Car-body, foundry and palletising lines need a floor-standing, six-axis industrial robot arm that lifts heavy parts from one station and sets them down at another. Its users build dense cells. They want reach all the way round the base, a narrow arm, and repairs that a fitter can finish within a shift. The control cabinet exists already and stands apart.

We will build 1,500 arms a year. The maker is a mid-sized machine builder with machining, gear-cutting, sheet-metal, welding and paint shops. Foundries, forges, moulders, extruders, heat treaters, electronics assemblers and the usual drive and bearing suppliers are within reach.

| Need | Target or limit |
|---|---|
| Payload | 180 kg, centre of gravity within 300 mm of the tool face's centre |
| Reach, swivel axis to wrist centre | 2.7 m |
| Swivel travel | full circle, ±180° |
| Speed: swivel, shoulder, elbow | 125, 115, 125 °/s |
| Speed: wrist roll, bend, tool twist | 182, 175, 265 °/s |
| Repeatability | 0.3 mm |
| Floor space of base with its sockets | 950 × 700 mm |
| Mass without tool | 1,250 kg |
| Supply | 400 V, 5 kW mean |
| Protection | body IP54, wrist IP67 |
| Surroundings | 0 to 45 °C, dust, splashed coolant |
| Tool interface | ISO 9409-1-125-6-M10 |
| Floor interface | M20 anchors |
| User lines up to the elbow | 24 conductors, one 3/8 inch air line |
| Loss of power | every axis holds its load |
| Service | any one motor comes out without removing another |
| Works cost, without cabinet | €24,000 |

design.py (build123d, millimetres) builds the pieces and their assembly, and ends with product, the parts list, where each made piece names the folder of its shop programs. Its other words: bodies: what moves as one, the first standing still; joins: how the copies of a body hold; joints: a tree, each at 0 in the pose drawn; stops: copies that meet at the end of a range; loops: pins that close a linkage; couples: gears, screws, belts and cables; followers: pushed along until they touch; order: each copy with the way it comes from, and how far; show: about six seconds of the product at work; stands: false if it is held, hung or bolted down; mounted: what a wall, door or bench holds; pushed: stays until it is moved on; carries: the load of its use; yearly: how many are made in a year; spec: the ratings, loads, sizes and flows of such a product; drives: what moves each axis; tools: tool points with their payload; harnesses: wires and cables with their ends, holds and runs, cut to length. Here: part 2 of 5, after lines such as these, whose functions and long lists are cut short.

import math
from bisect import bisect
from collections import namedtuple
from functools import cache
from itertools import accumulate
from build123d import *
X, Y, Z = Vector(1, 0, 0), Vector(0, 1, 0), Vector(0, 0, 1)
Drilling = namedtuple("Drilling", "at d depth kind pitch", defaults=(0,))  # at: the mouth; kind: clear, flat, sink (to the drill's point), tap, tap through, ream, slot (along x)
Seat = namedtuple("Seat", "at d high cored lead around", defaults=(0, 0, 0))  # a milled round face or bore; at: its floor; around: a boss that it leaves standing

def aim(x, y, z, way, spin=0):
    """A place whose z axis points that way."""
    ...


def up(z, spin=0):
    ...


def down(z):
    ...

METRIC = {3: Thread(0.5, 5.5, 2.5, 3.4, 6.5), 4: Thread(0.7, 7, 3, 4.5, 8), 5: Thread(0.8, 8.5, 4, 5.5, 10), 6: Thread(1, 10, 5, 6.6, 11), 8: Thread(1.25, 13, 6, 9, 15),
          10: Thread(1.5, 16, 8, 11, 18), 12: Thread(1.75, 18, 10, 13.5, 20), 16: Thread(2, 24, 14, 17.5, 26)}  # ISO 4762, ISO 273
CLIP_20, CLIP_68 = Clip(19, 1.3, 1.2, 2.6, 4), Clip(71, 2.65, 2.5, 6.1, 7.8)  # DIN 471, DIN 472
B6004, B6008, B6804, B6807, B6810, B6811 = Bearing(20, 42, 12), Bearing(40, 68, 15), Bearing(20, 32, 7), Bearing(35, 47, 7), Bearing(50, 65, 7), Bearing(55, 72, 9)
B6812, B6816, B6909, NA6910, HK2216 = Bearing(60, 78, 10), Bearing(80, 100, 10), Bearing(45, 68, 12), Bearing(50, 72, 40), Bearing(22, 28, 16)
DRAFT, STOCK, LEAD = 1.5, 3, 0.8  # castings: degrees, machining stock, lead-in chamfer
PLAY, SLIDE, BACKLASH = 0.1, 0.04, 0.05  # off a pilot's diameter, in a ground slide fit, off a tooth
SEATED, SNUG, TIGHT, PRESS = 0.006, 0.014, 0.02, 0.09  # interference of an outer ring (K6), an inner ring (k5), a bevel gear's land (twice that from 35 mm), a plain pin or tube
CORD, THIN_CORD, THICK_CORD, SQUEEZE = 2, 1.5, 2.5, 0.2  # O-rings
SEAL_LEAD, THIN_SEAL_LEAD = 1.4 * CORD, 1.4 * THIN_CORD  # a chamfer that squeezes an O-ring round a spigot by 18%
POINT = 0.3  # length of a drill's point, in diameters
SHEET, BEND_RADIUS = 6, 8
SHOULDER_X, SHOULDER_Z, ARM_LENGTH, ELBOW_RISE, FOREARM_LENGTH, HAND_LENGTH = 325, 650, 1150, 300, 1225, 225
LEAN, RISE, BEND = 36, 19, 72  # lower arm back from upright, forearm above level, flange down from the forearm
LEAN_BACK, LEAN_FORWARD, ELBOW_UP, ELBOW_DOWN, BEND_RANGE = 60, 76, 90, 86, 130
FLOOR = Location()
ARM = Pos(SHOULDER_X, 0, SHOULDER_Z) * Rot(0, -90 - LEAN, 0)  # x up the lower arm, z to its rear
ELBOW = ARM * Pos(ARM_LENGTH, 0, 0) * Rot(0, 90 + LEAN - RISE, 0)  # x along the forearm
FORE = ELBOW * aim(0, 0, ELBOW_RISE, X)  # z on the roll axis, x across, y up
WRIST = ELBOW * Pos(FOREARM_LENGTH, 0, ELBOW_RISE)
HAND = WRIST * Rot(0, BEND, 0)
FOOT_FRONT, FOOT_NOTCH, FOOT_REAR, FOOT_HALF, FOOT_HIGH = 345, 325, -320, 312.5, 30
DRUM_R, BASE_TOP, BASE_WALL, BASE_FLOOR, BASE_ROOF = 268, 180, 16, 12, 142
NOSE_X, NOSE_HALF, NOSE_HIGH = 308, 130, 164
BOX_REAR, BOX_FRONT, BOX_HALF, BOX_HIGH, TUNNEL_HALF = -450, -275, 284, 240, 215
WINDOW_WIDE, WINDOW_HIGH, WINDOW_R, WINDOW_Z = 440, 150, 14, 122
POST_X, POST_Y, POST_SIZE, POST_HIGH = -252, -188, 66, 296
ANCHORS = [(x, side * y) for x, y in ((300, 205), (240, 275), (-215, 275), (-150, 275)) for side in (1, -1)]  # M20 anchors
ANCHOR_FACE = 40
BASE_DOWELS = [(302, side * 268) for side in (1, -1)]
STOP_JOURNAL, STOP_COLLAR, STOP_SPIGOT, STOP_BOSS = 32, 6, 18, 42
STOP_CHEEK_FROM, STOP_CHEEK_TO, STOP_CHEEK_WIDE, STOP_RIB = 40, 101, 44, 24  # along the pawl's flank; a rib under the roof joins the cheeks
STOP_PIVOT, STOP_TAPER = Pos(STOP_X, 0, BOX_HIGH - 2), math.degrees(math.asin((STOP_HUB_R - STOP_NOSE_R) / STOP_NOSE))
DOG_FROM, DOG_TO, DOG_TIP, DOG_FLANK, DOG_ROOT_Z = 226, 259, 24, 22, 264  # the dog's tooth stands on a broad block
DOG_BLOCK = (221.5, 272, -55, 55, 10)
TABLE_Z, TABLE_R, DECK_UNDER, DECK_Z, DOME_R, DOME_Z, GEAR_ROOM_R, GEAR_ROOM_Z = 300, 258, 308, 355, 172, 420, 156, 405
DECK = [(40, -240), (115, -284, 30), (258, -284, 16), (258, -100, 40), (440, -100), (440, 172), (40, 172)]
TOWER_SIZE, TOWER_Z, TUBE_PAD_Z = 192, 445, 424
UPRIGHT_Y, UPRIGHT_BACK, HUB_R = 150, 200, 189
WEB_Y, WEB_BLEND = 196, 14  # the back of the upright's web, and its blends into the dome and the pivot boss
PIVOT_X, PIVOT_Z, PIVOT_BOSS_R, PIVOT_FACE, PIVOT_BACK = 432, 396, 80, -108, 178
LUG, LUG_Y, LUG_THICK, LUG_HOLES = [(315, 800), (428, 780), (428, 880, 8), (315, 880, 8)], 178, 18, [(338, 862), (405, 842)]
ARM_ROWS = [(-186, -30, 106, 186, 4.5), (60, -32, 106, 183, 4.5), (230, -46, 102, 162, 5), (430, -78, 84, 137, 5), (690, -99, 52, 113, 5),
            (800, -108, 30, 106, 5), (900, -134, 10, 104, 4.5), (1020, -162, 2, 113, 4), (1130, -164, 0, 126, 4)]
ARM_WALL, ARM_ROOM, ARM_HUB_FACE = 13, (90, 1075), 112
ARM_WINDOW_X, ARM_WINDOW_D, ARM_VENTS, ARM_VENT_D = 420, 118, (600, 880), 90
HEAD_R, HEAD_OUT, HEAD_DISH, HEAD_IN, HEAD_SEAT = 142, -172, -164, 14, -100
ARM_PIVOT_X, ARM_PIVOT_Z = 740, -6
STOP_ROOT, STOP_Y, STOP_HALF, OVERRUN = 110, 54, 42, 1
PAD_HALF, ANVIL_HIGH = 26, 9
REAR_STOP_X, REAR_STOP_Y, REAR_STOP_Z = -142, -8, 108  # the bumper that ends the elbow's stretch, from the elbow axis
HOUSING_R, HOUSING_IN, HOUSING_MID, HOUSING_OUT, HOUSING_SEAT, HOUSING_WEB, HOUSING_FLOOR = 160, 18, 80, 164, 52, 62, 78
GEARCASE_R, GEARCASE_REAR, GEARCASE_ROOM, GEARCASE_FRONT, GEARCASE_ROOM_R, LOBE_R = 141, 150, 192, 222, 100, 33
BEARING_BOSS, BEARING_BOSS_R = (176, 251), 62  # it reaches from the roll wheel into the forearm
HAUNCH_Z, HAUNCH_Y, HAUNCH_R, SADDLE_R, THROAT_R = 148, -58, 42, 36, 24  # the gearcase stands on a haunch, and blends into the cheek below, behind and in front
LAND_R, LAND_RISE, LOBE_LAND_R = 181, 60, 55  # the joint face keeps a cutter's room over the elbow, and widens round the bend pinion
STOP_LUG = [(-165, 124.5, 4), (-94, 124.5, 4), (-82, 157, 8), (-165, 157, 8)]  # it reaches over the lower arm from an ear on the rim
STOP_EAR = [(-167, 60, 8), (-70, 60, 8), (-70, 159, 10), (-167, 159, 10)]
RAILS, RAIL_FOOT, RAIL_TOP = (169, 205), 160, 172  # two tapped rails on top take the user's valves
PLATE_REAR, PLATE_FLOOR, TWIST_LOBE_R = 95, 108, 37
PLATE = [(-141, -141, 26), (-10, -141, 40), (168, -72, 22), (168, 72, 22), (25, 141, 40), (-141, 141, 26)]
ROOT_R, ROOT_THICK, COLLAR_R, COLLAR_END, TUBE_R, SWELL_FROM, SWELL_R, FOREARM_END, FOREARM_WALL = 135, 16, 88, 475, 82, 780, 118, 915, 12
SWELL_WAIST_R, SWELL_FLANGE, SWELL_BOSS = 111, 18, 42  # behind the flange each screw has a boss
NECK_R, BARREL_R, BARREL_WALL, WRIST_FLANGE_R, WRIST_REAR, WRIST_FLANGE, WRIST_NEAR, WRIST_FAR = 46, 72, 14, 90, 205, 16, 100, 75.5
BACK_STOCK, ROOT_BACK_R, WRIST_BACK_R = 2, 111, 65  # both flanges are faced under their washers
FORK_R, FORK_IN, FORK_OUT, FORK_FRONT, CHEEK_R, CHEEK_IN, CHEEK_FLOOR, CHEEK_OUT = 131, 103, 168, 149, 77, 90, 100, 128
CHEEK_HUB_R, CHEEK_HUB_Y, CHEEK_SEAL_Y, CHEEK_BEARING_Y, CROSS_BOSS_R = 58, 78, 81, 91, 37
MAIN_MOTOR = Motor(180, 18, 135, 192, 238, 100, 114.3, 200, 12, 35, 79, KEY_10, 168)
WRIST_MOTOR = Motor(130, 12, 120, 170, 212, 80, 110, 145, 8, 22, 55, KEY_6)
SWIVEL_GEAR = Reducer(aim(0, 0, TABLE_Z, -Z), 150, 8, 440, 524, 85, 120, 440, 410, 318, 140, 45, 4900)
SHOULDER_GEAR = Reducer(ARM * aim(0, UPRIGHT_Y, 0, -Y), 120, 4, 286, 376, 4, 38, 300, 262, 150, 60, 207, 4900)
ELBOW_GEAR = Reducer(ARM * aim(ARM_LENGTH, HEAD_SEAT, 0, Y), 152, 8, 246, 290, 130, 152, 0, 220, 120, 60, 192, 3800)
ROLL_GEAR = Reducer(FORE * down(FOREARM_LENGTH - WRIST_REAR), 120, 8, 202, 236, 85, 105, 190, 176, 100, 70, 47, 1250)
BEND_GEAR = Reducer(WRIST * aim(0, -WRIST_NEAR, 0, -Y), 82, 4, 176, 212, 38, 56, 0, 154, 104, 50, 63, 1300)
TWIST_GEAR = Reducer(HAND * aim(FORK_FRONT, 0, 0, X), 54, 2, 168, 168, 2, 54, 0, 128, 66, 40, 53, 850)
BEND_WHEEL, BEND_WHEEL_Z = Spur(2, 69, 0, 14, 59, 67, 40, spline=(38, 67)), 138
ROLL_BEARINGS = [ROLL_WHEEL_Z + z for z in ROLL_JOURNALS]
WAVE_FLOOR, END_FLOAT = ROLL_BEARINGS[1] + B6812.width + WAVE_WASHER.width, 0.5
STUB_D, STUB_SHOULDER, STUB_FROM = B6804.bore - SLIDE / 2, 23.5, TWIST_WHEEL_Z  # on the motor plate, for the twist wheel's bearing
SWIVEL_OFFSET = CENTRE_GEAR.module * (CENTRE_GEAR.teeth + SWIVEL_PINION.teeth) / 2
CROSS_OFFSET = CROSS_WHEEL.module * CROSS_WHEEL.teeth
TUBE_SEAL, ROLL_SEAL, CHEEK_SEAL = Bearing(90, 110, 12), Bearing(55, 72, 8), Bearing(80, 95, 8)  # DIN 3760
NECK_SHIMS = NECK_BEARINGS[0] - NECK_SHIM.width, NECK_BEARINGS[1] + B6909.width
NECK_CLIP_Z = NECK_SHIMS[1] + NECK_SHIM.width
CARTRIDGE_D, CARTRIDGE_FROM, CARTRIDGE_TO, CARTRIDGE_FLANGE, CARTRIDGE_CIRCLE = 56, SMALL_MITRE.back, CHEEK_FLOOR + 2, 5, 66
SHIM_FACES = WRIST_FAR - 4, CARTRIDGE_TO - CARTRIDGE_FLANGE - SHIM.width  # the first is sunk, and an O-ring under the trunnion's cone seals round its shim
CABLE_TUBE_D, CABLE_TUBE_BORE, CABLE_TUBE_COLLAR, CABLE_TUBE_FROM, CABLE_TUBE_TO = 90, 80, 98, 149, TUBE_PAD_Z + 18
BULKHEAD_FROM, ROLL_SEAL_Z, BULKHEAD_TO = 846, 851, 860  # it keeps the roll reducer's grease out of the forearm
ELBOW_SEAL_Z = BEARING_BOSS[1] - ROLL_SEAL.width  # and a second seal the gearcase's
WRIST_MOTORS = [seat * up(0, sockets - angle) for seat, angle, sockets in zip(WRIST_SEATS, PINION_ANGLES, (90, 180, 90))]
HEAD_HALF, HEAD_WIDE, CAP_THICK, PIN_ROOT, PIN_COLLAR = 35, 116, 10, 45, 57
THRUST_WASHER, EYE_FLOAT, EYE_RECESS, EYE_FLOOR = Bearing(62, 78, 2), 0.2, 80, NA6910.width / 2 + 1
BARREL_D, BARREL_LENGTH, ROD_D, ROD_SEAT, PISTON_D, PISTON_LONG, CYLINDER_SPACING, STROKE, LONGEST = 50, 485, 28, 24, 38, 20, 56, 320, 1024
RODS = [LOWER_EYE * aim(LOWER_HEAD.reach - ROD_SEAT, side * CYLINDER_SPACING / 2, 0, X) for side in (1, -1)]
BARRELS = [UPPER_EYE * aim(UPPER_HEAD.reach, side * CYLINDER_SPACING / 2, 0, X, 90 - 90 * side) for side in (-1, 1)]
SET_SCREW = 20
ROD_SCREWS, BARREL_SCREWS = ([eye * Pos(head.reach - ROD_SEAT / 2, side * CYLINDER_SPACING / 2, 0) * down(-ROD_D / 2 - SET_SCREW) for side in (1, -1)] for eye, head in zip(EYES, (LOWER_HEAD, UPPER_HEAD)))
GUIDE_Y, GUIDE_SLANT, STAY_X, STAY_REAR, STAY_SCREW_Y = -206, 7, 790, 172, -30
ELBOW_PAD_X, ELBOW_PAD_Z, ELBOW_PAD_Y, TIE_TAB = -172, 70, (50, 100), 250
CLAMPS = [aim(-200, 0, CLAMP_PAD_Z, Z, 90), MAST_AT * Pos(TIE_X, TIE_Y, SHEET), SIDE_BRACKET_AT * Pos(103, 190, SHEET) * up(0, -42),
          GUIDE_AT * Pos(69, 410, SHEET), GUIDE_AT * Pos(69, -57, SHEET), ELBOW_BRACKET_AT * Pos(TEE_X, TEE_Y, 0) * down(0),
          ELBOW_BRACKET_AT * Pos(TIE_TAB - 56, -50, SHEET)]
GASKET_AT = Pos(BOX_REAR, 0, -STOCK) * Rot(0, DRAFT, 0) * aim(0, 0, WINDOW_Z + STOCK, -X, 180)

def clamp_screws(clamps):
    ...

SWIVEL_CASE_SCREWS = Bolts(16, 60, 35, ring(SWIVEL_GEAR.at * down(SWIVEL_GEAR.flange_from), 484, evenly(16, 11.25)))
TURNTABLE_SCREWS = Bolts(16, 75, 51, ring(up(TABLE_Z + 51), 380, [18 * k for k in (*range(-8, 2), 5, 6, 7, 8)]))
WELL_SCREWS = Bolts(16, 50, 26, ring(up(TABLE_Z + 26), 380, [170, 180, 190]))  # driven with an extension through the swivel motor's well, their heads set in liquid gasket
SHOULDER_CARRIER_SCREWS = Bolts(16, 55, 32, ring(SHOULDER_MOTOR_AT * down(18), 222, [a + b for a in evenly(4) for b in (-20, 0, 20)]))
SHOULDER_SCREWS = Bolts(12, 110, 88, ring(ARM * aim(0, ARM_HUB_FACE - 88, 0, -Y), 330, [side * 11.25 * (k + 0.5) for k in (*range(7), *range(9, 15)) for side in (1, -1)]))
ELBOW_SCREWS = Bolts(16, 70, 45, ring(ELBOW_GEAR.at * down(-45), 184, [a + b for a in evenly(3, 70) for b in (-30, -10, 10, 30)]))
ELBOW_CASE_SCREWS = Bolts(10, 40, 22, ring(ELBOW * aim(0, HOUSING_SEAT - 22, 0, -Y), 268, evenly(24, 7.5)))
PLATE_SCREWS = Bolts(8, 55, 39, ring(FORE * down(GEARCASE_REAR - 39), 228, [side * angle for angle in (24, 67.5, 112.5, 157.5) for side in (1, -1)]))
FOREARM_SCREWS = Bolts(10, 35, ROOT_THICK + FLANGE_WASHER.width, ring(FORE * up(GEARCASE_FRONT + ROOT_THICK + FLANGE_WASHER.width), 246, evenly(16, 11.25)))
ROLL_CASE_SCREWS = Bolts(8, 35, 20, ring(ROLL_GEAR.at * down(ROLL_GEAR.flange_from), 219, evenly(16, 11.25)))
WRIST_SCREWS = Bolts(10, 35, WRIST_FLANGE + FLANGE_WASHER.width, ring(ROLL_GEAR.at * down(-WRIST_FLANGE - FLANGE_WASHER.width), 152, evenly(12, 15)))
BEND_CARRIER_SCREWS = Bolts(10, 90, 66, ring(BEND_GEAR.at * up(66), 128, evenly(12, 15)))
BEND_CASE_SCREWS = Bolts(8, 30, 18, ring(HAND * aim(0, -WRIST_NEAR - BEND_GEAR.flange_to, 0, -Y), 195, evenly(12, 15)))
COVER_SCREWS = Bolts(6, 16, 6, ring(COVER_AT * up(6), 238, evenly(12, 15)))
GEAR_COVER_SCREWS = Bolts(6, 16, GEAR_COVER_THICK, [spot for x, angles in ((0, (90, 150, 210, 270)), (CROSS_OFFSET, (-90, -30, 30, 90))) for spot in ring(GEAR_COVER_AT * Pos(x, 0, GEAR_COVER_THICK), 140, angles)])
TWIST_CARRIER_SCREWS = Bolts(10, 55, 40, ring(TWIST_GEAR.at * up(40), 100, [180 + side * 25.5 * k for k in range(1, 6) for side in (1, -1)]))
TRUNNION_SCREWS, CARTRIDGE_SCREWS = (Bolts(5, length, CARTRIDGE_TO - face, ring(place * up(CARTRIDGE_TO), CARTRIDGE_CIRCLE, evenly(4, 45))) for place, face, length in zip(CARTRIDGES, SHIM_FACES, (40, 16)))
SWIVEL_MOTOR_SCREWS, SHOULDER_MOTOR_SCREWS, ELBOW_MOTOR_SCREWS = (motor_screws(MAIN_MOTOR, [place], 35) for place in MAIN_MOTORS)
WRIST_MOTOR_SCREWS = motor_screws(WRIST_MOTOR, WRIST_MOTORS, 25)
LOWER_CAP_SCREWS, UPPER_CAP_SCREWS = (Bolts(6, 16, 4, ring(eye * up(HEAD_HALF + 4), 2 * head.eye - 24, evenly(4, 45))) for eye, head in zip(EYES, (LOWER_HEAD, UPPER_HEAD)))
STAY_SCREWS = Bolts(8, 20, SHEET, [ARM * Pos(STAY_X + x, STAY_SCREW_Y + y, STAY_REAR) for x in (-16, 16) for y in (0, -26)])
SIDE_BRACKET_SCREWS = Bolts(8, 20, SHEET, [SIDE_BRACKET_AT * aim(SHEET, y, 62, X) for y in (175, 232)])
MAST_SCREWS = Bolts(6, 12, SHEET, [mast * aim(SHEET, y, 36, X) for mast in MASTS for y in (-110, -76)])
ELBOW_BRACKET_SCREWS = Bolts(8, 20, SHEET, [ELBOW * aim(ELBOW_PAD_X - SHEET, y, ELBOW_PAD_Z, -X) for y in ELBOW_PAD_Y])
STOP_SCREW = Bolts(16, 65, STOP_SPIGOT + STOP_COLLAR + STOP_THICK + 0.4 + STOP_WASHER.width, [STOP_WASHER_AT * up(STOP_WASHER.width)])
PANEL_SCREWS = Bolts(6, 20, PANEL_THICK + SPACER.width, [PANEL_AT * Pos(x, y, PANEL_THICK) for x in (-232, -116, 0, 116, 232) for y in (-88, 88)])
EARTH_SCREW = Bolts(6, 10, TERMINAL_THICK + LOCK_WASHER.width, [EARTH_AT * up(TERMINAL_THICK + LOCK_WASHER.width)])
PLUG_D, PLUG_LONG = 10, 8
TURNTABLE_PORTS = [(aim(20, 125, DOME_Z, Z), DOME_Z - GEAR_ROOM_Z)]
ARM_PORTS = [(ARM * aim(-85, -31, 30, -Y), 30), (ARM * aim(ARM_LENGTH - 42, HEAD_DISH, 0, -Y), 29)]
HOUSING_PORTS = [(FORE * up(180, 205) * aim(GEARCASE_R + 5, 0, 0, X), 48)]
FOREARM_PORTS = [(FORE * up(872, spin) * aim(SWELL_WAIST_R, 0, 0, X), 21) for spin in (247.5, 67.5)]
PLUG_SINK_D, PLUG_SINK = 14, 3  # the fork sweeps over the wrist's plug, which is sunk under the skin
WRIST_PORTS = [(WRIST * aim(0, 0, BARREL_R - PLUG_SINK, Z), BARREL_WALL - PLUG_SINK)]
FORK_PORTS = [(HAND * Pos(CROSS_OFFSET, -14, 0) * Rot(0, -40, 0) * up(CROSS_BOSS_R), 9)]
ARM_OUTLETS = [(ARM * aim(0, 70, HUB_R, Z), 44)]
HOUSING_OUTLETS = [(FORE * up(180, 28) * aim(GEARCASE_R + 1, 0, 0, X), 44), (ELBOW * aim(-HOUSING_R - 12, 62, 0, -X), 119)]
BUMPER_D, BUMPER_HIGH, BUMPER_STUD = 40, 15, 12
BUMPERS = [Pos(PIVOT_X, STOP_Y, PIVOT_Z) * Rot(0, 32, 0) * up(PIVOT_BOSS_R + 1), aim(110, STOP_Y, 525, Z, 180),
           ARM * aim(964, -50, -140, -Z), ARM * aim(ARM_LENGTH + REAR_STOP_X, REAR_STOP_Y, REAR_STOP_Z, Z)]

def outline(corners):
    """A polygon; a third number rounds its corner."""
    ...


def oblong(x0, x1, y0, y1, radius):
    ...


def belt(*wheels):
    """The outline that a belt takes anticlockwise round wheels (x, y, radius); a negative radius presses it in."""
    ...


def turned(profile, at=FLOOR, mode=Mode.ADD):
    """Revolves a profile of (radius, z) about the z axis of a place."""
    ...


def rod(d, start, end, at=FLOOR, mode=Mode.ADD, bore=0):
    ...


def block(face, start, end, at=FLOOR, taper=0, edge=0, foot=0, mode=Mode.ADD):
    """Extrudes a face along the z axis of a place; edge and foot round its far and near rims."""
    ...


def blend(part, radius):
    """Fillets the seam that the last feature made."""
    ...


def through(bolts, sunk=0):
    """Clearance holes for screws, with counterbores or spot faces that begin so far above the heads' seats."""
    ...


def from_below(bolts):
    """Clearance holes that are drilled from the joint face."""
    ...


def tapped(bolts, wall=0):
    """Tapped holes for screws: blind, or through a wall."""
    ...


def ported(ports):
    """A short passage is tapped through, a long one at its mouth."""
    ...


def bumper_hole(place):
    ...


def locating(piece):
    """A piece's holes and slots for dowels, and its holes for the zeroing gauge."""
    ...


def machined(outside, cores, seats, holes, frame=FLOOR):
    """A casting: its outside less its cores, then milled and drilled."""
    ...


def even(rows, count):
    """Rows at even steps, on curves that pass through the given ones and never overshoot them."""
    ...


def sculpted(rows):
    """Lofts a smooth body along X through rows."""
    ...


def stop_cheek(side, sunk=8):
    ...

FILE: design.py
@cache
def base_outside():
    side = [(FOOT_NOTCH, 120, 60), (FOOT_FRONT, 175, 60), (FOOT_FRONT, FOOT_HALF, 58), (FOOT_REAR + 90, FOOT_HALF, 200), (FOOT_REAR - 60, BOX_HALF - 12)]
    with BuildPart() as part:
        turned([(0, -STOCK), (DRUM_R + 4, -STOCK), (DRUM_R - 1, BASE_TOP + STOCK, 4), (0, BASE_TOP + STOCK)], up(0, 180))
        block(oblong(150, NOSE_X, -NOSE_HALF, NOSE_HALF, 22), -STOCK, NOSE_HIGH, taper=DRAFT, edge=12)
        blend(part, 10)
        block(oblong(BOX_FRONT - 40, -100, -TUNNEL_HALF, TUNNEL_HALF, 22), -STOCK, BASE_TOP - 8, taper=DRAFT, edge=10)
        blend(part, 9)
        block(oblong(BOX_REAR, BOX_FRONT, -BOX_HALF, BOX_HALF, 22), -STOCK, BOX_HIGH, taper=DRAFT, edge=10)
        blend(part, 6)
        add([stop_cheek(side) for side in (1, -1)])
        blend(part, 3)
        block(oblong(-POST_SIZE / 2 - 8, POST_SIZE / 2, -POST_SIZE / 2 - 4, POST_SIZE / 2, 18), -STOCK, POST_HIGH, Pos(POST_X, POST_Y), taper=DRAFT, edge=6)
        blend(part, 5)
        block(outline([*side, *((x, -y, *r) for x, y, *r in reversed(side))]), -STOCK, FOOT_HIGH, taper=DRAFT, edge=6)
        blend(part, 5)
    return part.part


def base_window():
    return oblong(-WINDOW_WIDE / 2, WINDOW_WIDE / 2, -WINDOW_HIGH / 2, WINDOW_HIGH / 2, WINDOW_R)


@cache
def base_cores():
    inner, neck = DRUM_R - BASE_WALL, SWIVEL_GEAR.pilot / 2 - STOCK
    with BuildPart() as part:
        turned([(0, BASE_FLOOR), (inner, BASE_FLOOR, 16), (inner - 3, BASE_ROOF - 14, 12), (neck, BASE_ROOF, 8), (neck - 2, BASE_TOP + 50), (0, BASE_TOP + 50)])
        block(oblong(BOX_FRONT - 50, -100, BASE_WALL + 30 - TUNNEL_HALF, TUNNEL_HALF - BASE_WALL, 20), BASE_FLOOR + 1, BASE_ROOF - 8, edge=10, foot=10)
        block(oblong(BOX_REAR + BASE_WALL + 6, BOX_FRONT - BASE_WALL, BASE_WALL + 3 - BOX_HALF, BOX_HALF - BASE_WALL - 3, 16), BASE_FLOOR + 2, BOX_HIGH - 12, edge=8, foot=8)
        block(oblong(180, NOSE_X - BASE_WALL - 2, BASE_WALL + 2 - NOSE_HALF, NOSE_HALF - BASE_WALL - 2, 16), BASE_FLOOR + 2, BASE_ROOF - 10, edge=8, foot=8)
        block(base_window(), -40, 40, GASKET_AT)
        turned([(0, -STOP_BOSS), (26, -STOP_BOSS, 4), (30, 0), (0, 0)], STOP_PIVOT, Mode.SUBTRACT)
        block(oblong(STOP_CHEEK_FROM - 20, STOP_CHEEK_TO + 20, -110, 110, 16), 0, -STOP_RIB, STOP_PIVOT, edge=8, mode=Mode.SUBTRACT)
        block(oblong(-94, 62, -22, 22, 10), -20, 0, CLAMPS[0], edge=3, mode=Mode.SUBTRACT)
    return part.part


BASE_SEATS = [Seat(up(BASE_TOP), 2 * DRUM_R + 2, STOCK + 1, 430), Seat(up(BASE_ROOF + 4), SWIVEL_GEAR.pilot, BASE_TOP - BASE_ROOF - 4, 430, LEAD)]
BASE_HOLES = [*tapped(SWIVEL_CASE_SCREWS), *tapped(PANEL_SCREWS), *tapped(clamp_screws(CLAMPS[:1])), *tapped(EARTH_SCREW), *locating("Base"),
              *(Drilling(STOP_PIVOT * up(3), d, depth + 3, "flat") for d, depth in ((40, 0), (STOP_JOURNAL, STOP_SPIGOT))), *tapped(STOP_SCREW, STOP_BOSS - STOP_SPIGOT),
              *(Drilling(Pos(x, y, FOOT_HIGH + 1), ANCHOR_FACE, 3, "flat") for x, y in ANCHORS), *(Drilling(Pos(x, y, FOOT_HIGH - 2), 22, FOOT_HIGH + 1, "clear") for x, y in ANCHORS),
              *(Drilling(Pos(x, y, FOOT_HIGH), 16, FOOT_HIGH + 5, "ream") for x, y in BASE_DOWELS)]


def make_base():
    with BuildPart() as part:
        add(machined(base_outside(), base_cores(), BASE_SEATS, BASE_HOLES))
        split(bisect_by=Plane.XY)
    return part.part


# ---------------------------------------------------------------- turntable

SIDEWAYS = Plane.XZ.location  # sketch in x and z; its z is the product's -y
SHOULDER_AXIS, PIVOT_AXIS = aim(SHOULDER_X, 0, SHOULDER_Z, Y), aim(PIVOT_X, 0, PIVOT_Z, Y, 135)


def swivel_dog():
    root = DOG_TIP / 2 + (DOG_TO - DOG_FROM) * math.tan(math.radians(DOG_FLANK))
    with BuildPart() as part:
        block(oblong(*DOG_BLOCK), DECK_UNDER + 2, DOG_ROOT_Z, taper=DRAFT)
        block(outline([(DOG_FROM, -root, 5), (DOG_TO, -DOG_TIP / 2, 4), (DOG_TO, DOG_TIP / 2, 4), (DOG_FROM, root, 5)]), DOG_ROOT_Z + 2, BOX_HIGH + 3, taper=DRAFT, edge=2)
        blend(part, 3)
    return part.part


def bumper_pad(place, deep, far=STOP_HALF):
    """A seat between two anvils, with room for the bumper to bulge."""
    with BuildPart() as part:
        block(oblong(-PAD_HALF, PAD_HALF, -far, STOP_HALF, 8), -deep, ANVIL_HIGH, edge=2)
        block(oblong(-PAD_HALF, PAD_HALF, 0, BUMPER_HIGH, 3), -STOP_HALF, STOP_HALF, aim(0, 0, 0, X), mode=Mode.SUBTRACT)
    return place * part.part


@cache
def turntable_outside():
    rough, seat = UPRIGHT_Y - STOCK, SWIVEL_GEAR.carrier / 2 + 2
    with BuildPart() as part:
        block(belt((SHOULDER_X, SHOULDER_Z, HUB_R - 4), (62, 348, 24), (PIVOT_X - 8, PIVOT_Z, PIVOT_BOSS_R - 12)), -UPRIGHT_Y - 2, -WEB_Y, SIDEWAYS, edge=16, foot=6)
        turned([(0, TABLE_Z), (DOME_R + 3, TABLE_Z), (DOME_R, DOME_Z, 14), (60, DOME_Z), (56, TUBE_PAD_Z + STOCK), (0, TUBE_PAD_Z + STOCK)])
        blend(part, WEB_BLEND)
        turned([(0, PIVOT_FACE - STOCK), (PIVOT_BOSS_R - 9, PIVOT_FACE - STOCK), (PIVOT_BOSS_R - 8, PIVOT_FACE + 18), (PIVOT_BOSS_R, PIVOT_FACE + 20, 4), (PIVOT_BOSS_R, PIVOT_BACK, 20), (0, PIVOT_BACK)], PIVOT_AXIS)
        blend(part, WEB_BLEND)
        turned([(0, rough), (136, rough), (140, UPRIGHT_Y + 1), (HUB_R, UPRIGHT_Y + 1, 4), (HUB_R, UPRIGHT_BACK - 3, 22), (140, UPRIGHT_BACK - 3), (134, UPRIGHT_BACK + STOCK), (0, UPRIGHT_BACK + STOCK)], SHOULDER_AXIS * up(0, 135))
        blend(part, 6)
        add(bumper_pad(BUMPERS[1], BUMPERS[1].position.Z - DECK_Z + 10, UPRIGHT_Y + 17 - STOP_Y))
        blend(part, 6)
        turned([(0, TABLE_Z - STOCK), (seat, TABLE_Z - STOCK), (seat + 4, DECK_UNDER - 2), (TABLE_R, DECK_UNDER - 2, 6), (TABLE_R, DECK_Z - 1, 8), (0, DECK_Z - 1)])
        blend(part, 3)
        block(outline(DECK), DECK_UNDER, DECK_Z, edge=5, foot=5)
        block(oblong(-TOWER_SIZE / 2, TOWER_SIZE / 2, -TOWER_SIZE / 2, TOWER_SIZE / 2, 26), DECK_UNDER + 12, TOWER_Z + STOCK, Pos(-SWIVEL_OFFSET, 0), taper=1, foot=12)
        add(swivel_dog())
        block(outline(LUG), -LUG_Y, -LUG_Y - LUG_THICK, SIDEWAYS)
        add(bumper_pad(BUMPERS[0], 12))
    return part.part


@cache
def turntable_cores():
    neck, well = CABLE_TUBE_D / 2 - STOCK, MAIN_MOTOR.pilot / 2 - STOCK
    with BuildPart() as part:
        turned([(0, TABLE_Z - 50), (GEAR_ROOM_R, TABLE_Z - 50), (GEAR_ROOM_R, GEAR_ROOM_Z, 6), (neck, GEAR_ROOM_Z), (neck, TUBE_PAD_Z + 50), (0, TUBE_PAD_Z + 50)])
        turned([(0, 338), (well, 338, 8), (well, TOWER_Z + 50), (0, TOWER_Z + 50)], Pos(-SWIVEL_OFFSET, 0) * up(0, 180))
        block(oblong(-76, 60, -76, 76, 24), 342, GEAR_ROOM_Z - 3, Pos(-SWIVEL_OFFSET, 0), edge=8, foot=8)
        rod(2 * well, UPRIGHT_Y - 50, UPRIGHT_BACK + 50, SHOULDER_AXIS)
        turned([(0, PIVOT_FACE + 62), (50, PIVOT_FACE + 62, 20), (52, WEB_Y + 70), (0, WEB_Y + 70)], PIVOT_AXIS)
    return part.part


def pin_seats(place, face):
    """The spot face and the bore for a balancer pin."""
    return [Seat(place, face, STOCK + 1), Seat(place * up(-PIN_ROOT - 1), NA6910.bore, PIN_ROOT + 1, 0, LEAD)]


def motor_seats(place, motor, face, deep):
    """The face and the pilot bore for a motor; place looks at the motor."""
    cored = motor.pilot - 2 * STOCK
    return [Seat(place, face, STOCK + 1, cored), Seat(place * up(-deep), motor.pilot, deep, cored, THIN_SEAL_LEAD)]


TURNTABLE_SEATS = [Seat(down(TABLE_Z), 424, STOCK + 1, 2 * GEAR_ROOM_R), Seat(down(TABLE_Z + 8), SWIVEL_GEAR.spigot, 8, 2 * GEAR_ROOM_R, SEAL_LEAD),
                   *motor_seats(Pos(-SWIVEL_OFFSET, 0, TOWER_Z), MAIN_MOTOR, 252, 8),
                   Seat(up(TUBE_PAD_Z), 118, STOCK + 1, 84), Seat(up(GEAR_ROOM_Z - 1), CABLE_TUBE_D + 2, TUBE_PAD_Z - GEAR_ROOM_Z + 1, 84, LEAD),
                   *motor_seats(SHOULDER_AXIS * up(UPRIGHT_BACK), MAIN_MOTOR, 280, 8),
                   Seat(SHOULDER_AXIS * down(UPRIGHT_Y), 282, STOCK + 1, 108), Seat(SHOULDER_AXIS * down(UPRIGHT_Y + 8), SHOULDER_GEAR.spigot, 8, 108, SEAL_LEAD),
                   *pin_seats(PIVOT_AXIS * down(PIVOT_FACE), 148)]
TURNTABLE_HOLES = [*through(TURNTABLE_SCREWS, 6), *through(WELL_SCREWS, 14), *locating("Turntable"), *through(SHOULDER_CARRIER_SCREWS, 18), *tapped(SWIVEL_MOTOR_SCREWS), *tapped(SHOULDER_MOTOR_SCREWS),
                   *tapped(SIDE_BRACKET_SCREWS), *tapped(MAST_SCREWS), *ported(TURNTABLE_PORTS), *map(bumper_hole, BUMPERS[:2]),
                   *(Drilling(aim(x, LUG_Y + LUG_THICK, z, Y), 17.5, LUG_THICK, "clear") for x, z in LUG_HOLES)]


def make_turntable():
    return machined(turntable_outside(), turntable_cores(), TURNTABLE_SEATS, TURNTABLE_HOLES)


# ---------------------------------------------------------------- lower arm

HUB_AXIS, HEAD_AXIS, ARM_PIVOT_AXIS = aim(0, 0, 0, Y, 20), aim(ARM_LENGTH, 0, 0, Y), aim(ARM_PIVOT_X, 0, ARM_PIVOT_Z, Y)


def arm_rows():
    """The beam's rows, closed by a barrel round the shoulder axis."""
    (tip, y0, y1, radius, power), *rest = ARM_ROWS
    barrel = [(tip * math.cos(math.radians(a)), y0, y1, radius * math.sin(math.radians(a)), power) for a in range(6, 91, 7)]
    return even(barrel + rest, 44)


def stop_lug(lean, bumper):
    """A wedge whose face lies on the bumper when the arm leans so far forward."""
    side, face = -math.copysign(1, lean), (ARM * Rot(0, LEAN + lean, 0)).inverse() * bumper * up(BUMPER_HIGH)
    with BuildPart() as part:
        block(oblong(-100, 300, STOP_Y - STOP_HALF, STOP_Y + STOP_HALF, 10), side * STOP_ROOT, side * 240, taper=DRAFT)
        block(outline([(-200, 0), (PAD_HALF, 0, 5), (PAD_HALF + 14, 200), (-200, 200)]), -STOP_Y, STOP_Y, face * SIDEWAYS, mode=Mode.INTERSECT)
        fillet([edge for edge in part.edges() if abs(edge.center().Z) > STOP_ROOT + 1 and abs(edge.center().Y - STOP_Y) > PAD_HALF], 3)
    return part.part


@cache
def lower_arm_outside():
    rough = ARM_HUB_FACE + STOCK
    with BuildPart() as part:
        sculpted(arm_rows())
        turned([(0, 8), (HUB_R - 22, 8), (HUB_R, 48, 60), (HUB_R, rough), (0, rough + 6)], HUB_AXIS)
        turned([(0, HEAD_OUT - 4), (HEAD_R, HEAD_OUT, 20), (HEAD_R, HEAD_IN, 3), (0, HEAD_IN + 4)], HEAD_AXIS)
        blend(part, 30)
        turned([(0, PIVOT_FACE - STOCK - 1), (68, PIVOT_FACE - STOCK, 3), (76, -62), (0, -62)], ARM_PIVOT_AXIS)
        blend(part, 8)
        add([stop_lug(LEAN_FORWARD + OVERRUN, BUMPERS[0]), stop_lug(-LEAN_BACK - OVERRUN, BUMPERS[1])])
        block(oblong(STAY_X - 34, STAY_X + 34, STAY_SCREW_Y - 44, STAY_SCREW_Y + 20, 12), 88, STAY_REAR - SHEET, taper=2, edge=2)
        blend(part, 8)
        turned([(0, -60), (34, -60), (25, 0, 3), (0, 0)], ARM.inverse() * BUMPERS[2])
        blend(part, 8)
        turned([(0, -64), (8, -64), (22, -14, 12), (22, 0, 1), (0, 0)], ARM.inverse() * BUMPERS[3] * up(0, 90))
    return part.part


@cache
def lower_arm_cores():
    hub, head = SHOULDER_GEAR.pilot / 2 - STOCK, ELBOW_GEAR.body / 2 + 5
    pad, spigot = ELBOW_GEAR.carrier / 2, ELBOW_GEAR.spigot / 2 - STOCK
    with BuildPart() as part:
        sculpted([(x, y0 + ARM_WALL, y1 - ARM_WALL, half - ARM_WALL, power) for x, y0, y1, half, power in arm_rows() if ARM_ROOM[0] < x < ARM_ROOM[1]])
        rod(2 * HUB_R - 8, -80, 120, HUB_AXIS * up(0, 160), Mode.SUBTRACT)
        rod(2 * HEAD_R, -180, 40, HEAD_AXIS, Mode.SUBTRACT)
        turned([(0, -130), (52, -130), (46, PIVOT_FACE + PIN_ROOT + 14, 12), (0, PIVOT_FACE + PIN_ROOT + 14)], ARM_PIVOT_AXIS, Mode.SUBTRACT)
        turned([(0, -150), (ARM_WINDOW_D / 2, -146), (ARM_WINDOW_D / 2, 0), (0, 0)], aim(ARM_WINDOW_X, 0, 0, Y, 45))
        for x in ARM_VENTS:
            turned([(0, -40), (ARM_VENT_D / 2, -40), (ARM_VENT_D / 2, 124), (0, 128)], aim(x, 0, 0, Y, 45))  # core windows
        turned([(0, -10), (hub - 40, -8, 40), (hub, 16, 12), (hub, ARM_HUB_FACE + 70), (0, ARM_HUB_FACE + 80)], HUB_AXIS)
        turned([(0, HEAD_SEAT - 36), (spigot, HEAD_SEAT - 36, 8), (spigot, HEAD_SEAT + STOCK), (pad, HEAD_SEAT + STOCK), (pad + 4, HEAD_SEAT - 4), (head, HEAD_SEAT - 4, 6), (head, HEAD_IN + 70), (0, HEAD_IN + 80)], HEAD_AXIS)
        turned([(0, HEAD_DISH), (112, HEAD_DISH, 10), (124, HEAD_OUT - 4), (124, HEAD_OUT - 40), (0, HEAD_OUT - 50)], HEAD_AXIS)
    return part.part


LOWER_ARM_SEATS = [Seat(HUB_AXIS * up(ARM_HUB_FACE), 2 * HUB_R + 4, STOCK + 3, 294), Seat(HUB_AXIS * up(ARM_HUB_FACE - 16), SHOULDER_GEAR.pilot, 16, 294, SEAL_LEAD),
                   Seat(HEAD_AXIS * up(HEAD_SEAT), 228, STOCK + 1, 114), Seat(HEAD_AXIS * up(HEAD_SEAT - 8), ELBOW_GEAR.spigot, 8, 114, SEAL_LEAD),
                   *pin_seats(ARM_PIVOT_AXIS * down(PIVOT_FACE), 142)]
LOWER_ARM_HOLES = [*through(SHOULDER_SCREWS, 68), *through(ELBOW_SCREWS, 20), *tapped(STAY_SCREWS), *ported(ARM_PORTS + ARM_OUTLETS), *map(bumper_hole, BUMPERS[2:]), *locating("Lower arm")]


def make_lower_arm():
    return machined(lower_arm_outside(), lower_arm_cores(), LOWER_ARM_SEATS, LOWER_ARM_HOLES, ARM)


# ---------------------------------------------------------------- elbow housing and motor plate

ROLL_AXIS = ELBOW.inverse() * FORE
PINION_AXES = [FORE.inverse() * place * up(-PLATE_REAR) for place in WRIST_MOTORS]


def gear_room(start, end, at=FLOOR):
    """The room of the three wrist wheels, with a lobe for each pinion."""
    rod(2 * GEARCASE_ROOM_R, start, end, at)
    for axis in PINION_AXES:
        rod(2 * LOBE_R, start, end, at * axis)


def gearcase_haunch():
    """The gearcase's drum on its haunch, whose flat underside meets the lower arm's bumper."""
    across = belt((0, ELBOW_RISE, GEARCASE_R + 1), (HAUNCH_Y, HAUNCH_Z + 30, 30), (HOUSING_IN + 1 - HAUNCH_R, HAUNCH_Z - HAUNCH_R, -HAUNCH_R), (HOUSING_IN + 11, 90, 10))
    with BuildPart() as part:
        block(across, 60, 260, aim(0, 0, 0, X))
        block(oblong(GEARCASE_REAR + 8, GEARCASE_FRONT - 6, -72, 72, 8), ELBOW_RISE + 100, ELBOW_RISE + RAIL_TOP, edge=4)
        blend(part, 6)
        block(outline([(78, 30), (150, -30), (150, -150), (226, -150), (226, -70), (244, 30), (244, 150), (150, 150), (150, 30)]), 0, 2 * ELBOW_RISE, mode=Mode.INTERSECT)
    return part.part


@cache
def elbow_housing_outside():
    def cheek(y, nose, top, grown):
        return SIDEWAYS * up(-y) * belt((0, 0, HOUSING_R + grown), (nose - 150, 110, 150), (185, top, 35), (106, 194, -44))

    rear, front, axis = GEARCASE_REAR + 1.5, GEARCASE_FRONT - 1, ROLL_AXIS * up(0, 90)
    with BuildPart() as part:
        loft([cheek(HOUSING_IN, 244, 286, -1), cheek(HOUSING_MID, 294, 292, 8), cheek(HOUSING_OUT, 278, 262, 10)])
        add(gearcase_haunch())
        extrude(SIDEWAYS * outline([(rear, 600), (rear, 122, SADDLE_R), (20, 158), (20, 600)]), 200, dir=(0, 1, 0.3), both=True, mode=Mode.SUBTRACT)
        turned([(0, GEARCASE_FRONT + STOCK), (ROOT_R - 4, GEARCASE_FRONT + STOCK), (ROOT_R + 2, front), (ROOT_R + THROAT_R + 4, front, THROAT_R), (ROOT_R + THROAT_R + 8, 320), (0, 320)], axis, Mode.SUBTRACT)
        turned([(0, front), (BEARING_BOSS_R - 3, front), (BEARING_BOSS_R - 12, BEARING_BOSS[1], 3), (0, BEARING_BOSS[1])], axis)
        blend(part, 3)
        with BuildSketch(Plane(ROLL_AXIS * up(GEARCASE_REAR - STOCK))):
            with Locations((0, LAND_RISE)):
                Circle(LAND_R)
            with Locations(PINION_AXES[1].position):
                Circle(LOBE_LAND_R)
            Circle(GEARCASE_R - 1, mode=Mode.INTERSECT)
        extrude(amount=2 * STOCK)
        block(oblong(ELBOW_PAD_X, -110, ELBOW_PAD_Z - 22, ELBOW_PAD_Z + 22, 6), 20 - ELBOW_PAD_Y[0], -20 - ELBOW_PAD_Y[1], SIDEWAYS, edge=4, foot=4)
        for place, _ in (HOUSING_PORTS[0], HOUSING_OUTLETS[1]):
            turned([(0, -18), (22, -18), (17, 0, 2), (0, 0)], ELBOW.inverse() * place)
        block(outline(STOP_LUG), -HOUSING_IN - 6, BUMPER_D / 2 - REAR_STOP_Y, SIDEWAYS, edge=3)
        block(outline(STOP_EAR), -HOUSING_IN - 1, -HOUSING_WEB, SIDEWAYS, edge=4)
    return part.part


@cache
def elbow_housing_cores():
    rough = HOUSING_FLOOR + STOCK
    with BuildPart() as part:
        block(belt((190, 66, 60), (140, -10, 40)), -HOUSING_WEB, -HOUSING_OUT - 39, SIDEWAYS, foot=14)
        turned([(0, HOUSING_FLOOR), (150, HOUSING_FLOOR), (176, HOUSING_WEB - 2), (0, HOUSING_WEB - 2)], aim(0, 0, 0, Y, 180), Mode.SUBTRACT)
        block(belt((0, 0, HOUSING_R - 12), (186, 66, 58), (106, 194, -64)), 2 - HOUSING_FLOOR, -HOUSING_OUT - 40, SIDEWAYS, foot=8)
        turned([(0, rough), (126, rough), (130, HOUSING_FLOOR - 3), (0, HOUSING_FLOOR - 3)], aim(0, 0, 0, Y), Mode.SUBTRACT)
        block(belt((192, 204, 16), (192, 110, 20), (242, 100, 22), (236, 130, 22)), -108, -HOUSING_OUT - 38, SIDEWAYS, foot=15)
        turned([(0, 38), (9, 38, 8), (14, HOUSING_OUT - 30), (0, HOUSING_OUT - 30)], aim(187, 0, 164, Y))  # it cores the neck in its middle
        block(oblong(GEARCASE_REAR + 22, GEARCASE_FRONT - 20, -38, 38, 8), ELBOW_RISE + 132, ELBOW_RISE + 200, foot=4)
        block(oblong(RAILS[0] + 11, RAILS[1] - 11, ELBOW_RISE + RAIL_FOOT, ELBOW_RISE + 196, 4), -80, 80, SIDEWAYS)
        rod(MAIN_MOTOR.pilot - 2 * STOCK, 0, HOUSING_OUT, aim(0, 0, 0, Y))
        rod(ELBOW_GEAR.flange - 2 * STOCK, -30, HOUSING_SEAT - STOCK, aim(0, 0, 0, Y))
        rod(42, -30, HOUSING_OUT, aim(168, 0, 84, Y))
        gear_room(GEARCASE_REAR - 50, GEARCASE_ROOM, ROLL_AXIS)
        turned([(0, BEARING_BOSS[0]), (BEARING_BOSS_R, BEARING_BOSS[0], 3), (BEARING_BOSS_R + 3, GEARCASE_ROOM + 1), (0, GEARCASE_ROOM + 1)], ROLL_AXIS, Mode.SUBTRACT)
        rod(B6816.outside - 8, GEARCASE_REAR, ROLL_BEARINGS[1] - 3, ROLL_AXIS)
        rod(ROLL_SEAL.outside - 8, GEARCASE_REAR, GEARCASE_FRONT + 50, ROLL_AXIS)
    return part.part


RECESS = CORD * (1 - SQUEEZE)  # for the O-ring behind the elbow reducer
ELBOW_HOUSING_SEATS = [Seat(aim(0, HOUSING_SEAT, 0, -Y), ELBOW_GEAR.flange, HOUSING_SEAT - HOUSING_IN, 108, LEAD), *motor_seats(aim(0, HOUSING_FLOOR, 0, Y), MAIN_MOTOR, 260, 8),
                       Seat(aim(0, HOUSING_SEAT + RECESS, 0, -Y), ELBOW_GEAR.spigot + 2 * CORD, RECESS, 108),
                       Seat(ROLL_AXIS * Pos(0, LAND_RISE) * down(GEARCASE_REAR), 2 * LAND_R + 1, STOCK + 1, 2 * (GEARCASE_ROOM_R - LAND_RISE)),
                       Seat(ROLL_AXIS * PINION_AXES[1] * down(GEARCASE_REAR), 2 * LOBE_LAND_R + 1, STOCK + 1, 2 * LOBE_R),
                       Seat(ROLL_AXIS * down(ROLL_BEARINGS[0] + B6816.width + END_FLOAT), B6816.outside + SNUG, ROLL_BEARINGS[0] + B6816.width + END_FLOAT - BEARING_BOSS[0], B6816.outside - 8, LEAD),
                       Seat(ROLL_AXIS * down(WAVE_FLOOR), B6812.outside + SNUG, WAVE_FLOOR - ROLL_BEARINGS[1] + 3, 64, LEAD),
                       Seat(ROLL_AXIS * up(GEARCASE_FRONT), 2 * ROOT_R + 2, STOCK + 1, around=2 * BEARING_BOSS_R), Seat(ROLL_AXIS * up(GEARCASE_FRONT - 3), 170, 3, 0, LEAD, 2 * BEARING_BOSS_R),
                       Seat(ROLL_AXIS * up(ELBOW_SEAL_Z), ROLL_SEAL.outside, ROLL_SEAL.width, 64, LEAD)]

ELBOW_HOUSING_HOLES = [*tapped(ELBOW_CASE_SCREWS, 27), *tapped(ELBOW_MOTOR_SCREWS, HOUSING_FLOOR - HOUSING_SEAT), *tapped(PLATE_SCREWS), *tapped(FOREARM_SCREWS),
                       *tapped(ELBOW_BRACKET_SCREWS), *ported(HOUSING_PORTS + HOUSING_OUTLETS), *locating("Elbow housing"),
                       *(Drilling(ELBOW * Pos(x, y, ELBOW_RISE + RAIL_TOP), 8, 14, "tap", METRIC[8].pitch) for x in RAILS for y in (-50, 50))]


def make_elbow_housing():
    return machined(elbow_housing_outside(), elbow_housing_cores(), ELBOW_HOUSING_SEATS, ELBOW_HOUSING_HOLES, ELBOW)


@cache
def motor_plate_outside():
    with BuildPart() as part:
        block(outline(PLATE), PLATE_REAR - STOCK, GEARCASE_REAR + STOCK, taper=DRAFT)
    return part.part


@cache
def motor_plate_cores():
    with BuildPart() as part:
        gear_room(PLATE_FLOOR + 1, GEARCASE_REAR + 30)
        for axis in PINION_AXES:
            rod(2 * LOBE_R - 4, PLATE_REAR - 25, PLATE_FLOOR + 5, axis)
        turned([(0, PLATE_REAR - 25), (TWIST_LOBE_R, PLATE_REAR - 25), (TWIST_LOBE_R, BEND_WHEEL_Z, 3), (0, BEND_WHEEL_Z)], PINION_AXES[2])
        rod(STUB_SHOULDER, PLATE_FLOOR, STUB_FROM + B6804.width + 2, mode=Mode.SUBTRACT)
    return part.part


MOTOR_PLATE_SEATS = [Seat(up(STUB_FROM + B6804.width), 36, STOCK), *(Seat(axis * down(PLATE_REAR + 7), WRIST_MOTOR.pilot, 7, 2 * LOBE_R - 4, THIN_SEAL_LEAD) for axis in PINION_AXES)]
MOTOR_PLATE_HOLES = [*through(PLATE_SCREWS, 16), *tapped(WRIST_MOTOR_SCREWS._replace(length=WRIST_MOTOR_SCREWS.length + 2)), *locating("Motor plate")]


def make_motor_plate():
    with BuildPart() as part:
        add(motor_plate_outside())
        split(bisect_by=Plane.XY.offset(PLATE_REAR))
        split(bisect_by=Plane.XY.offset(GEARCASE_REAR), keep=Keep.BOTTOM)
        rod(2 * STUB_D, STUB_FROM, STUB_FROM + 2 * B6804.width, mode=Mode.SUBTRACT, bore=STUB_D)
    return machined(part.part, motor_plate_cores(), MOTOR_PLATE_SEATS, MOTOR_PLATE_HOLES, FORE)


# ---------------------------------------------------------------- forearm


@cache
def forearm_outside():
    root, back, flange, tip = GEARCASE_FRONT + ROOT_THICK + BACK_STOCK, GEARCASE_FRONT - 2 * STOCK, FOREARM_END - SWELL_FLANGE, FOREARM_END + STOCK
    with BuildPart() as part:
        turned([(0, back - 3), (ROOT_R, back + 1), (ROOT_R, root, 3), (104, root, 4), (102, root + 36, 10), (COLLAR_R + 2, root + 52, 20), (COLLAR_R, COLLAR_END, 6), (TUBE_R, COLLAR_END + 10, 6),
                (TUBE_R, SWELL_FROM, 40), (SWELL_WAIST_R, SWELL_FROM + 50, 30), (SWELL_WAIST_R, flange - 2, 3), (SWELL_R, flange, 3), (SWELL_R, tip), (0, tip + 4)])
        block(oblong(-32, 32, -24, 24, 8), 70, TUBE_R + 24, aim(0, 0, SWELL_FROM - 12, Y), taper=3, edge=4)
        blend(part, 6)
        for hole in tapped(ROLL_CASE_SCREWS):
            turned([(0, -SWELL_BOSS), (hole.d, -SWELL_BOSS, 7), (hole.d, -SWELL_FLANGE / 2), (0, -SWELL_FLANGE / 2)], FORE.inverse() * hole.at * up(0, 180))
    return part.part


@cache
def forearm_cores():
    bore, mouth = TUBE_R - FOREARM_WALL, ROLL_GEAR.pilot / 2 - STOCK
    with BuildPart() as part:
        turned([(0, GEARCASE_FRONT - 90), (bore, GEARCASE_FRONT - 84), (bore, SWELL_FROM + 10, 40), (mouth, BULKHEAD_FROM, 5), (32, BULKHEAD_FROM, 2), (32, BULKHEAD_TO), (mouth, BULKHEAD_TO, 4),
                (mouth, FOREARM_END + 84), (0, FOREARM_END + 90)])
    return part.part


FOREARM_SPIGOT, FOREARM_SPIGOT_LONG = 170 - PLAY, 2.5
FOREARM_SEATS = [Seat(up(FOREARM_END), 2 * SWELL_R + 4, STOCK + 2, 184), Seat(up(FOREARM_END - 17), ROLL_GEAR.pilot, 17, 184, SEAL_LEAD),
                 Seat(up(ROLL_SEAL_Z), ROLL_SEAL.outside, BULKHEAD_TO - ROLL_SEAL_Z, 64, LEAD),
                 Seat(down(GEARCASE_FRONT - FOREARM_SPIGOT_LONG), 2 * ROOT_R + 4, 6, 2 * (TUBE_R - FOREARM_WALL))]
FOREARM_HOLES = [*from_below(FOREARM_SCREWS), *tapped(ROLL_CASE_SCREWS), *ported(FOREARM_PORTS), *locating("Forearm"),
                 *(Drilling(FORE * aim(x, TUBE_R + 24, SWELL_FROM - 12, Y), 8, 14, "tap", METRIC[8].pitch) for x in (-16, 16))]


def make_forearm():
    with BuildPart() as part:
        add(machined(forearm_outside(), forearm_cores(), FOREARM_SEATS, FOREARM_HOLES, FORE))
        rod(2 * ROOT_R + 4, GEARCASE_FRONT - 4, GEARCASE_FRONT, mode=Mode.SUBTRACT, bore=FOREARM_SPIGOT)
        rod(2 * ROOT_R + 4, 0, STOCK, up(GEARCASE_FRONT + ROOT_THICK), Mode.SUBTRACT, 2 * ROOT_BACK_R)
    return part.part


# ---------------------------------------------------------------- wrist housing and tilting fork

NECK_AXIS, NEAR_AXIS, FAR_AXIS = aim(0, 0, 0, -X), aim(0, 0, 0, -Y), aim(0, 0, 0, Y)
CROSS_AXIS, TWIST_AXIS = aim(CROSS_OFFSET, 0, 0, Y), aim(0, 0, 0, X)


@cache
def wrist_housing_outside():
    near, far, rear, shoulder = WRIST_NEAR + STOCK, -WRIST_FAR - STOCK, WRIST_REAR + STOCK, WRIST_REAR - WRIST_FLANGE - BACK_STOCK
    with BuildPart() as part:
        turned([(0, far - 1), (47, far), (49, -58, 10), (BARREL_R, -44, 24), (BARREL_R, 58, 10), (78, 70, 6), (78, near), (0, near + 2)], NEAR_AXIS)
        turned([(0, 30), (NECK_R, 30), (NECK_R, shoulder - 36, 30), (63, shoulder, 3), (WRIST_FLANGE_R, shoulder, 3), (WRIST_FLANGE_R, rear), (0, rear + 2)], NECK_AXIS)
        blend(part, 10)
    return part.part


@cache
def wrist_housing_cores():
    mouth, room, seat, relief = BEND_GEAR.spigot / 2 - STOCK, BARREL_R - BARREL_WALL, NECK_CORE / 2, B6008.outside / 2 + 1
    with BuildPart() as part:
        turned([(0, -WRIST_FAR - 42), (CARTRIDGE_CORE / 2, -WRIST_FAR - 40), (CARTRIDGE_CORE / 2, -47, 3), (room, -35, 18), (room, 50, 10), (mouth, 66, 10), (mouth, WRIST_NEAR + 50), (0, WRIST_NEAR + 53)], NEAR_AXIS)
        turned([(0, 20), (45, 20), (45, 43, 4), (28, 56, 8), (28, NECK_SHIMS[0] + STOCK), (seat, NECK_SHIMS[0] + STOCK), (seat, 92), (relief, 102), (relief, 165), (seat, 175),
                (seat, WRIST_REAR - 8 + STOCK), (47, WRIST_REAR - 8 + STOCK), (47, WRIST_REAR + 50), (0, WRIST_REAR + 53)], NECK_AXIS)
    return part.part


NECK_BORE, NECK_CORE, CARTRIDGE_CORE = B6008.outside + SNUG, B6008.outside - 2 * STOCK, CARTRIDGE_D - 2 * STOCK
NECK_GROOVE = NECK_AXIS * up(NECK_CLIP_Z + CLIP_68.thick - CLIP_68.slot)
WRIST_HOUSING_SEATS = [Seat(NECK_AXIS * up(WRIST_REAR), 2 * WRIST_FLANGE_R + 4, STOCK + 2, 94), Seat(NECK_AXIS * up(WRIST_REAR - 8), ROLL_GEAR.spigot, 8, NECK_CORE, SEAL_LEAD),
                       Seat(NECK_AXIS * up(WRIST_REAR - 40), NECK_BORE, 32, NECK_CORE, LEAD), Seat(NECK_AXIS * up(NECK_SHIMS[0]), NECK_BORE, 24, 56),
                       Seat(NEAR_AXIS * up(WRIST_NEAR), 160, STOCK + 2, 98), Seat(NEAR_AXIS * up(WRIST_NEAR - 8), BEND_GEAR.spigot, 8, 98, SEAL_LEAD),
                       Seat(FAR_AXIS * up(WRIST_FAR), 100, STOCK + 2, CARTRIDGE_CORE), Seat(FAR_AXIS * up(SHIM_FACES[0]), B6816.bore + 2 * PLAY, WRIST_FAR - SHIM_FACES[0], CARTRIDGE_CORE, LEAD),
                       Seat(FAR_AXIS * up(CARTRIDGE_FROM), CARTRIDGE_D, SHIM_FACES[0] - CARTRIDGE_FROM, CARTRIDGE_CORE, LEAD)]
WRIST_HOUSING_HOLES = [*from_below(WRIST_SCREWS), *tapped(BEND_CARRIER_SCREWS), *tapped(TRUNNION_SCREWS),
                       *(Drilling(place * up(PLUG_SINK), PLUG_SINK_D, PLUG_SINK - POINT * (PLUG_SINK_D - PLUG_D), "sink") for place, _ in WRIST_PORTS), *ported(WRIST_PORTS), *locating("Wrist housing")]


def make_wrist_housing():
    with BuildPart() as part:
        add(machined(wrist_housing_outside(), wrist_housing_cores(), WRIST_HOUSING_SEATS, WRIST_HOUSING_HOLES, WRIST))
        rod(2 * WRIST_FLANGE_R + 4, -STOCK, 0, NECK_AXIS * up(WRIST_REAR - WRIST_FLANGE), Mode.SUBTRACT, 2 * WRIST_BACK_R)
        rod(CLIP_68.groove, 0, CLIP_68.slot, NECK_GROOVE, Mode.SUBTRACT)
    return part.part


def cheek_outline(inset=0):
    return belt((0, 0, CHEEK_R - inset), (CROSS_OFFSET, 0, CHEEK_R - inset))


@cache
def fork_outside():
    with BuildPart() as part:
        turned([(0, FORK_IN), (FORK_R - 6, FORK_IN, 12), (FORK_R, FORK_OUT - 22, 20), (FORK_R, FORK_OUT + STOCK), (0, FORK_OUT + STOCK)], NEAR_AXIS * up(0, 180))
        block(belt((0, 0, FORK_R - 9), (92, -36, 46), (92, 36, 46)), FORK_IN + 1, FORK_OUT - 14, NEAR_AXIS, edge=26, foot=6)
        blend(part, 10)
        sculpted(even([(82, -128, 98, 15, 4), (108, -134, 99, 46, 4), (132, -122, 99, 76, 3), (FORK_FRONT - 4, -102, 97, 82, 2.4)], 8))
        blend(part, 5)
        rod(2 * CROSS_BOSS_R, -60, CHEEK_IN + 4, CROSS_AXIS)
        block(oblong(-32, 32, -32, 32, 6), CHEEK_HUB_Y, CHEEK_IN + 2, CROSS_AXIS, foot=2)
        turned([(0, 122), (60, 122), (84, 143), (84, FORK_FRONT + STOCK), (0, FORK_FRONT + STOCK)], TWIST_AXIS)
        block(cheek_outline(), CHEEK_IN, CHEEK_OUT + STOCK, FAR_AXIS, foot=6)
        turned([(0, CHEEK_HUB_Y), (CHEEK_HUB_R, CHEEK_HUB_Y, 3), (CHEEK_HUB_R + 1, CHEEK_IN + 2), (0, CHEEK_IN + 2)], FAR_AXIS)
        blend(part, 4)
    return part.part


@cache
def fork_cores():
    with BuildPart() as part:
        step = WRIST_NEAR + BEND_GEAR.flange_from + STOCK
        turned([(0, FORK_IN - 0.5), (BEND_GEAR.body / 2 - STOCK, FORK_IN - 0.5), (BEND_GEAR.body / 2 - STOCK, step), (BEND_GEAR.flange / 2 - 2, step), (BEND_GEAR.flange / 2 - 2, FORK_OUT + 30), (0, FORK_OUT + 30)], NEAR_AXIS)
        block(cheek_outline(14), CHEEK_FLOOR + STOCK, CHEEK_OUT + 30, FAR_AXIS, foot=2)
        rod(CHEEK_SEAL.outside - 2 * STOCK, CHEEK_HUB_Y - 2, CHEEK_OUT, FAR_AXIS)
        turned([(0, -33), (29, -33, 8), (29, 37), (CARTRIDGE_CORE / 2, 41), (CARTRIDGE_CORE / 2, CHEEK_OUT), (0, CHEEK_OUT)], CROSS_AXIS * up(0, 180))
        rod(TWIST_GEAR.spigot - 2 * STOCK, CROSS_OFFSET + 4, FORK_FRONT + 30, TWIST_AXIS)
    return part.part


FORK_SEATS = [Seat(NEAR_AXIS * up(FORK_OUT), 2 * FORK_R + 4, STOCK + 1, 208), Seat(NEAR_AXIS * up(WRIST_NEAR + BEND_GEAR.flange_from), BEND_GEAR.flange + 2, FORK_OUT - WRIST_NEAR - BEND_GEAR.flange_from, 170, THIN_SEAL_LEAD),
              Seat(NEAR_AXIS * up(FORK_IN - 1), BEND_GEAR.body, WRIST_NEAR + BEND_GEAR.flange_from - FORK_IN + 1, 156, SEAL_LEAD),
              Seat(FAR_AXIS * up(CHEEK_BEARING_Y), B6816.outside - SEATED, CHEEK_FLOOR + STOCK - CHEEK_BEARING_Y, 89, LEAD),
              Seat(FAR_AXIS * up(CHEEK_SEAL_Y), CHEEK_SEAL.outside, CHEEK_BEARING_Y - CHEEK_SEAL_Y, 89, LEAD),
              Seat(CROSS_AXIS * up(SHIM_FACES[1]), B6816.bore + 2, CHEEK_FLOOR + STOCK - SHIM_FACES[1], CARTRIDGE_CORE, LEAD),
              Seat(CROSS_AXIS * up(CARTRIDGE_FROM - 4), CARTRIDGE_D, SHIM_FACES[1] - CARTRIDGE_FROM + 4, CARTRIDGE_CORE, LEAD),
              Seat(TWIST_AXIS * up(FORK_FRONT), 172, STOCK + 1, 60), Seat(TWIST_AXIS * up(FORK_FRONT - 8), TWIST_GEAR.spigot, 8, 60, SEAL_LEAD)]
FORK_HOLES = [*tapped(BEND_CASE_SCREWS), *tapped(COVER_SCREWS), *tapped(GEAR_COVER_SCREWS), *tapped(TWIST_CARRIER_SCREWS), *tapped(CARTRIDGE_SCREWS), *ported(FORK_PORTS), *locating("Fork")]


def make_fork():
    with BuildPart() as part:
        add(fork_outside())
        split(bisect_by=Plane(FAR_AXIS * up(CHEEK_OUT)), keep=Keep.BOTTOM)
    return machined(part.part, fork_cores(), FORK_SEATS, FORK_HOLES, HAND)


# ---------------------------------------------------------------- balancer


def head_outline(head, grown=0):
    corner, half = 10, HEAD_WIDE / 2 - 10
    return belt((0, 0, head.eye + grown), (head.reach - corner, -half, corner + grown), (head.reach - corner, half, corner + grown))


@cache
def head_outside(head):
    with BuildPart() as part:
        for side in (1, -1):
            block(head_outline(head, 1.5), 0, side * (HEAD_HALF + STOCK), taper=DRAFT, edge=6)
    return part.part


@cache
def head_core():
    with BuildPart() as part:
        rod(NA6910.outside - 2 * STOCK, -HEAD_HALF - 30, HEAD_HALF + 30)
    return part.part


def spring_seats(mouths, set_screws):
    return [*(Drilling(place * up(2), ROD_D, depth + 2, "flat") for place, depth in mouths),
            *(Drilling(place * up(HEAD_HALF - ROD_D / 2 - SET_SCREW), 8, HEAD_HALF - ROD_D / 2 + 1, "tap through", METRIC[8].pitch) for place in set_screws)]


HEAD_SEATS = [Seat(up(EYE_FLOOR), EYE_RECESS, HEAD_HALF - EYE_FLOOR, 66, LEAD), Seat(up(-NA6910.width / 2), NA6910.outside - SNUG, EYE_FLOOR + NA6910.width / 2, 66, LEAD)]
LOWER_HEAD_HOLES = [*tapped(LOWER_CAP_SCREWS), *spring_seats([(place * up(ROD_SEAT), ROD_SEAT) for place in RODS], ROD_SCREWS)]
UPPER_HEAD_HOLES = [*tapped(UPPER_CAP_SCREWS), *(Drilling(place * up(2), BARREL_D, 2, "flat") for place in BARRELS), *spring_seats([(place, ROD_SEAT + 1) for place in BARRELS], BARREL_SCREWS)]


def balancer_head(head, holes, eye):
    with BuildPart() as part:
        add(head_outside(head))
        Box(400, 400, 2 * HEAD_HALF, mode=Mode.INTERSECT)
    return machined(part.part, head_core(), HEAD_SEATS, holes, eye)
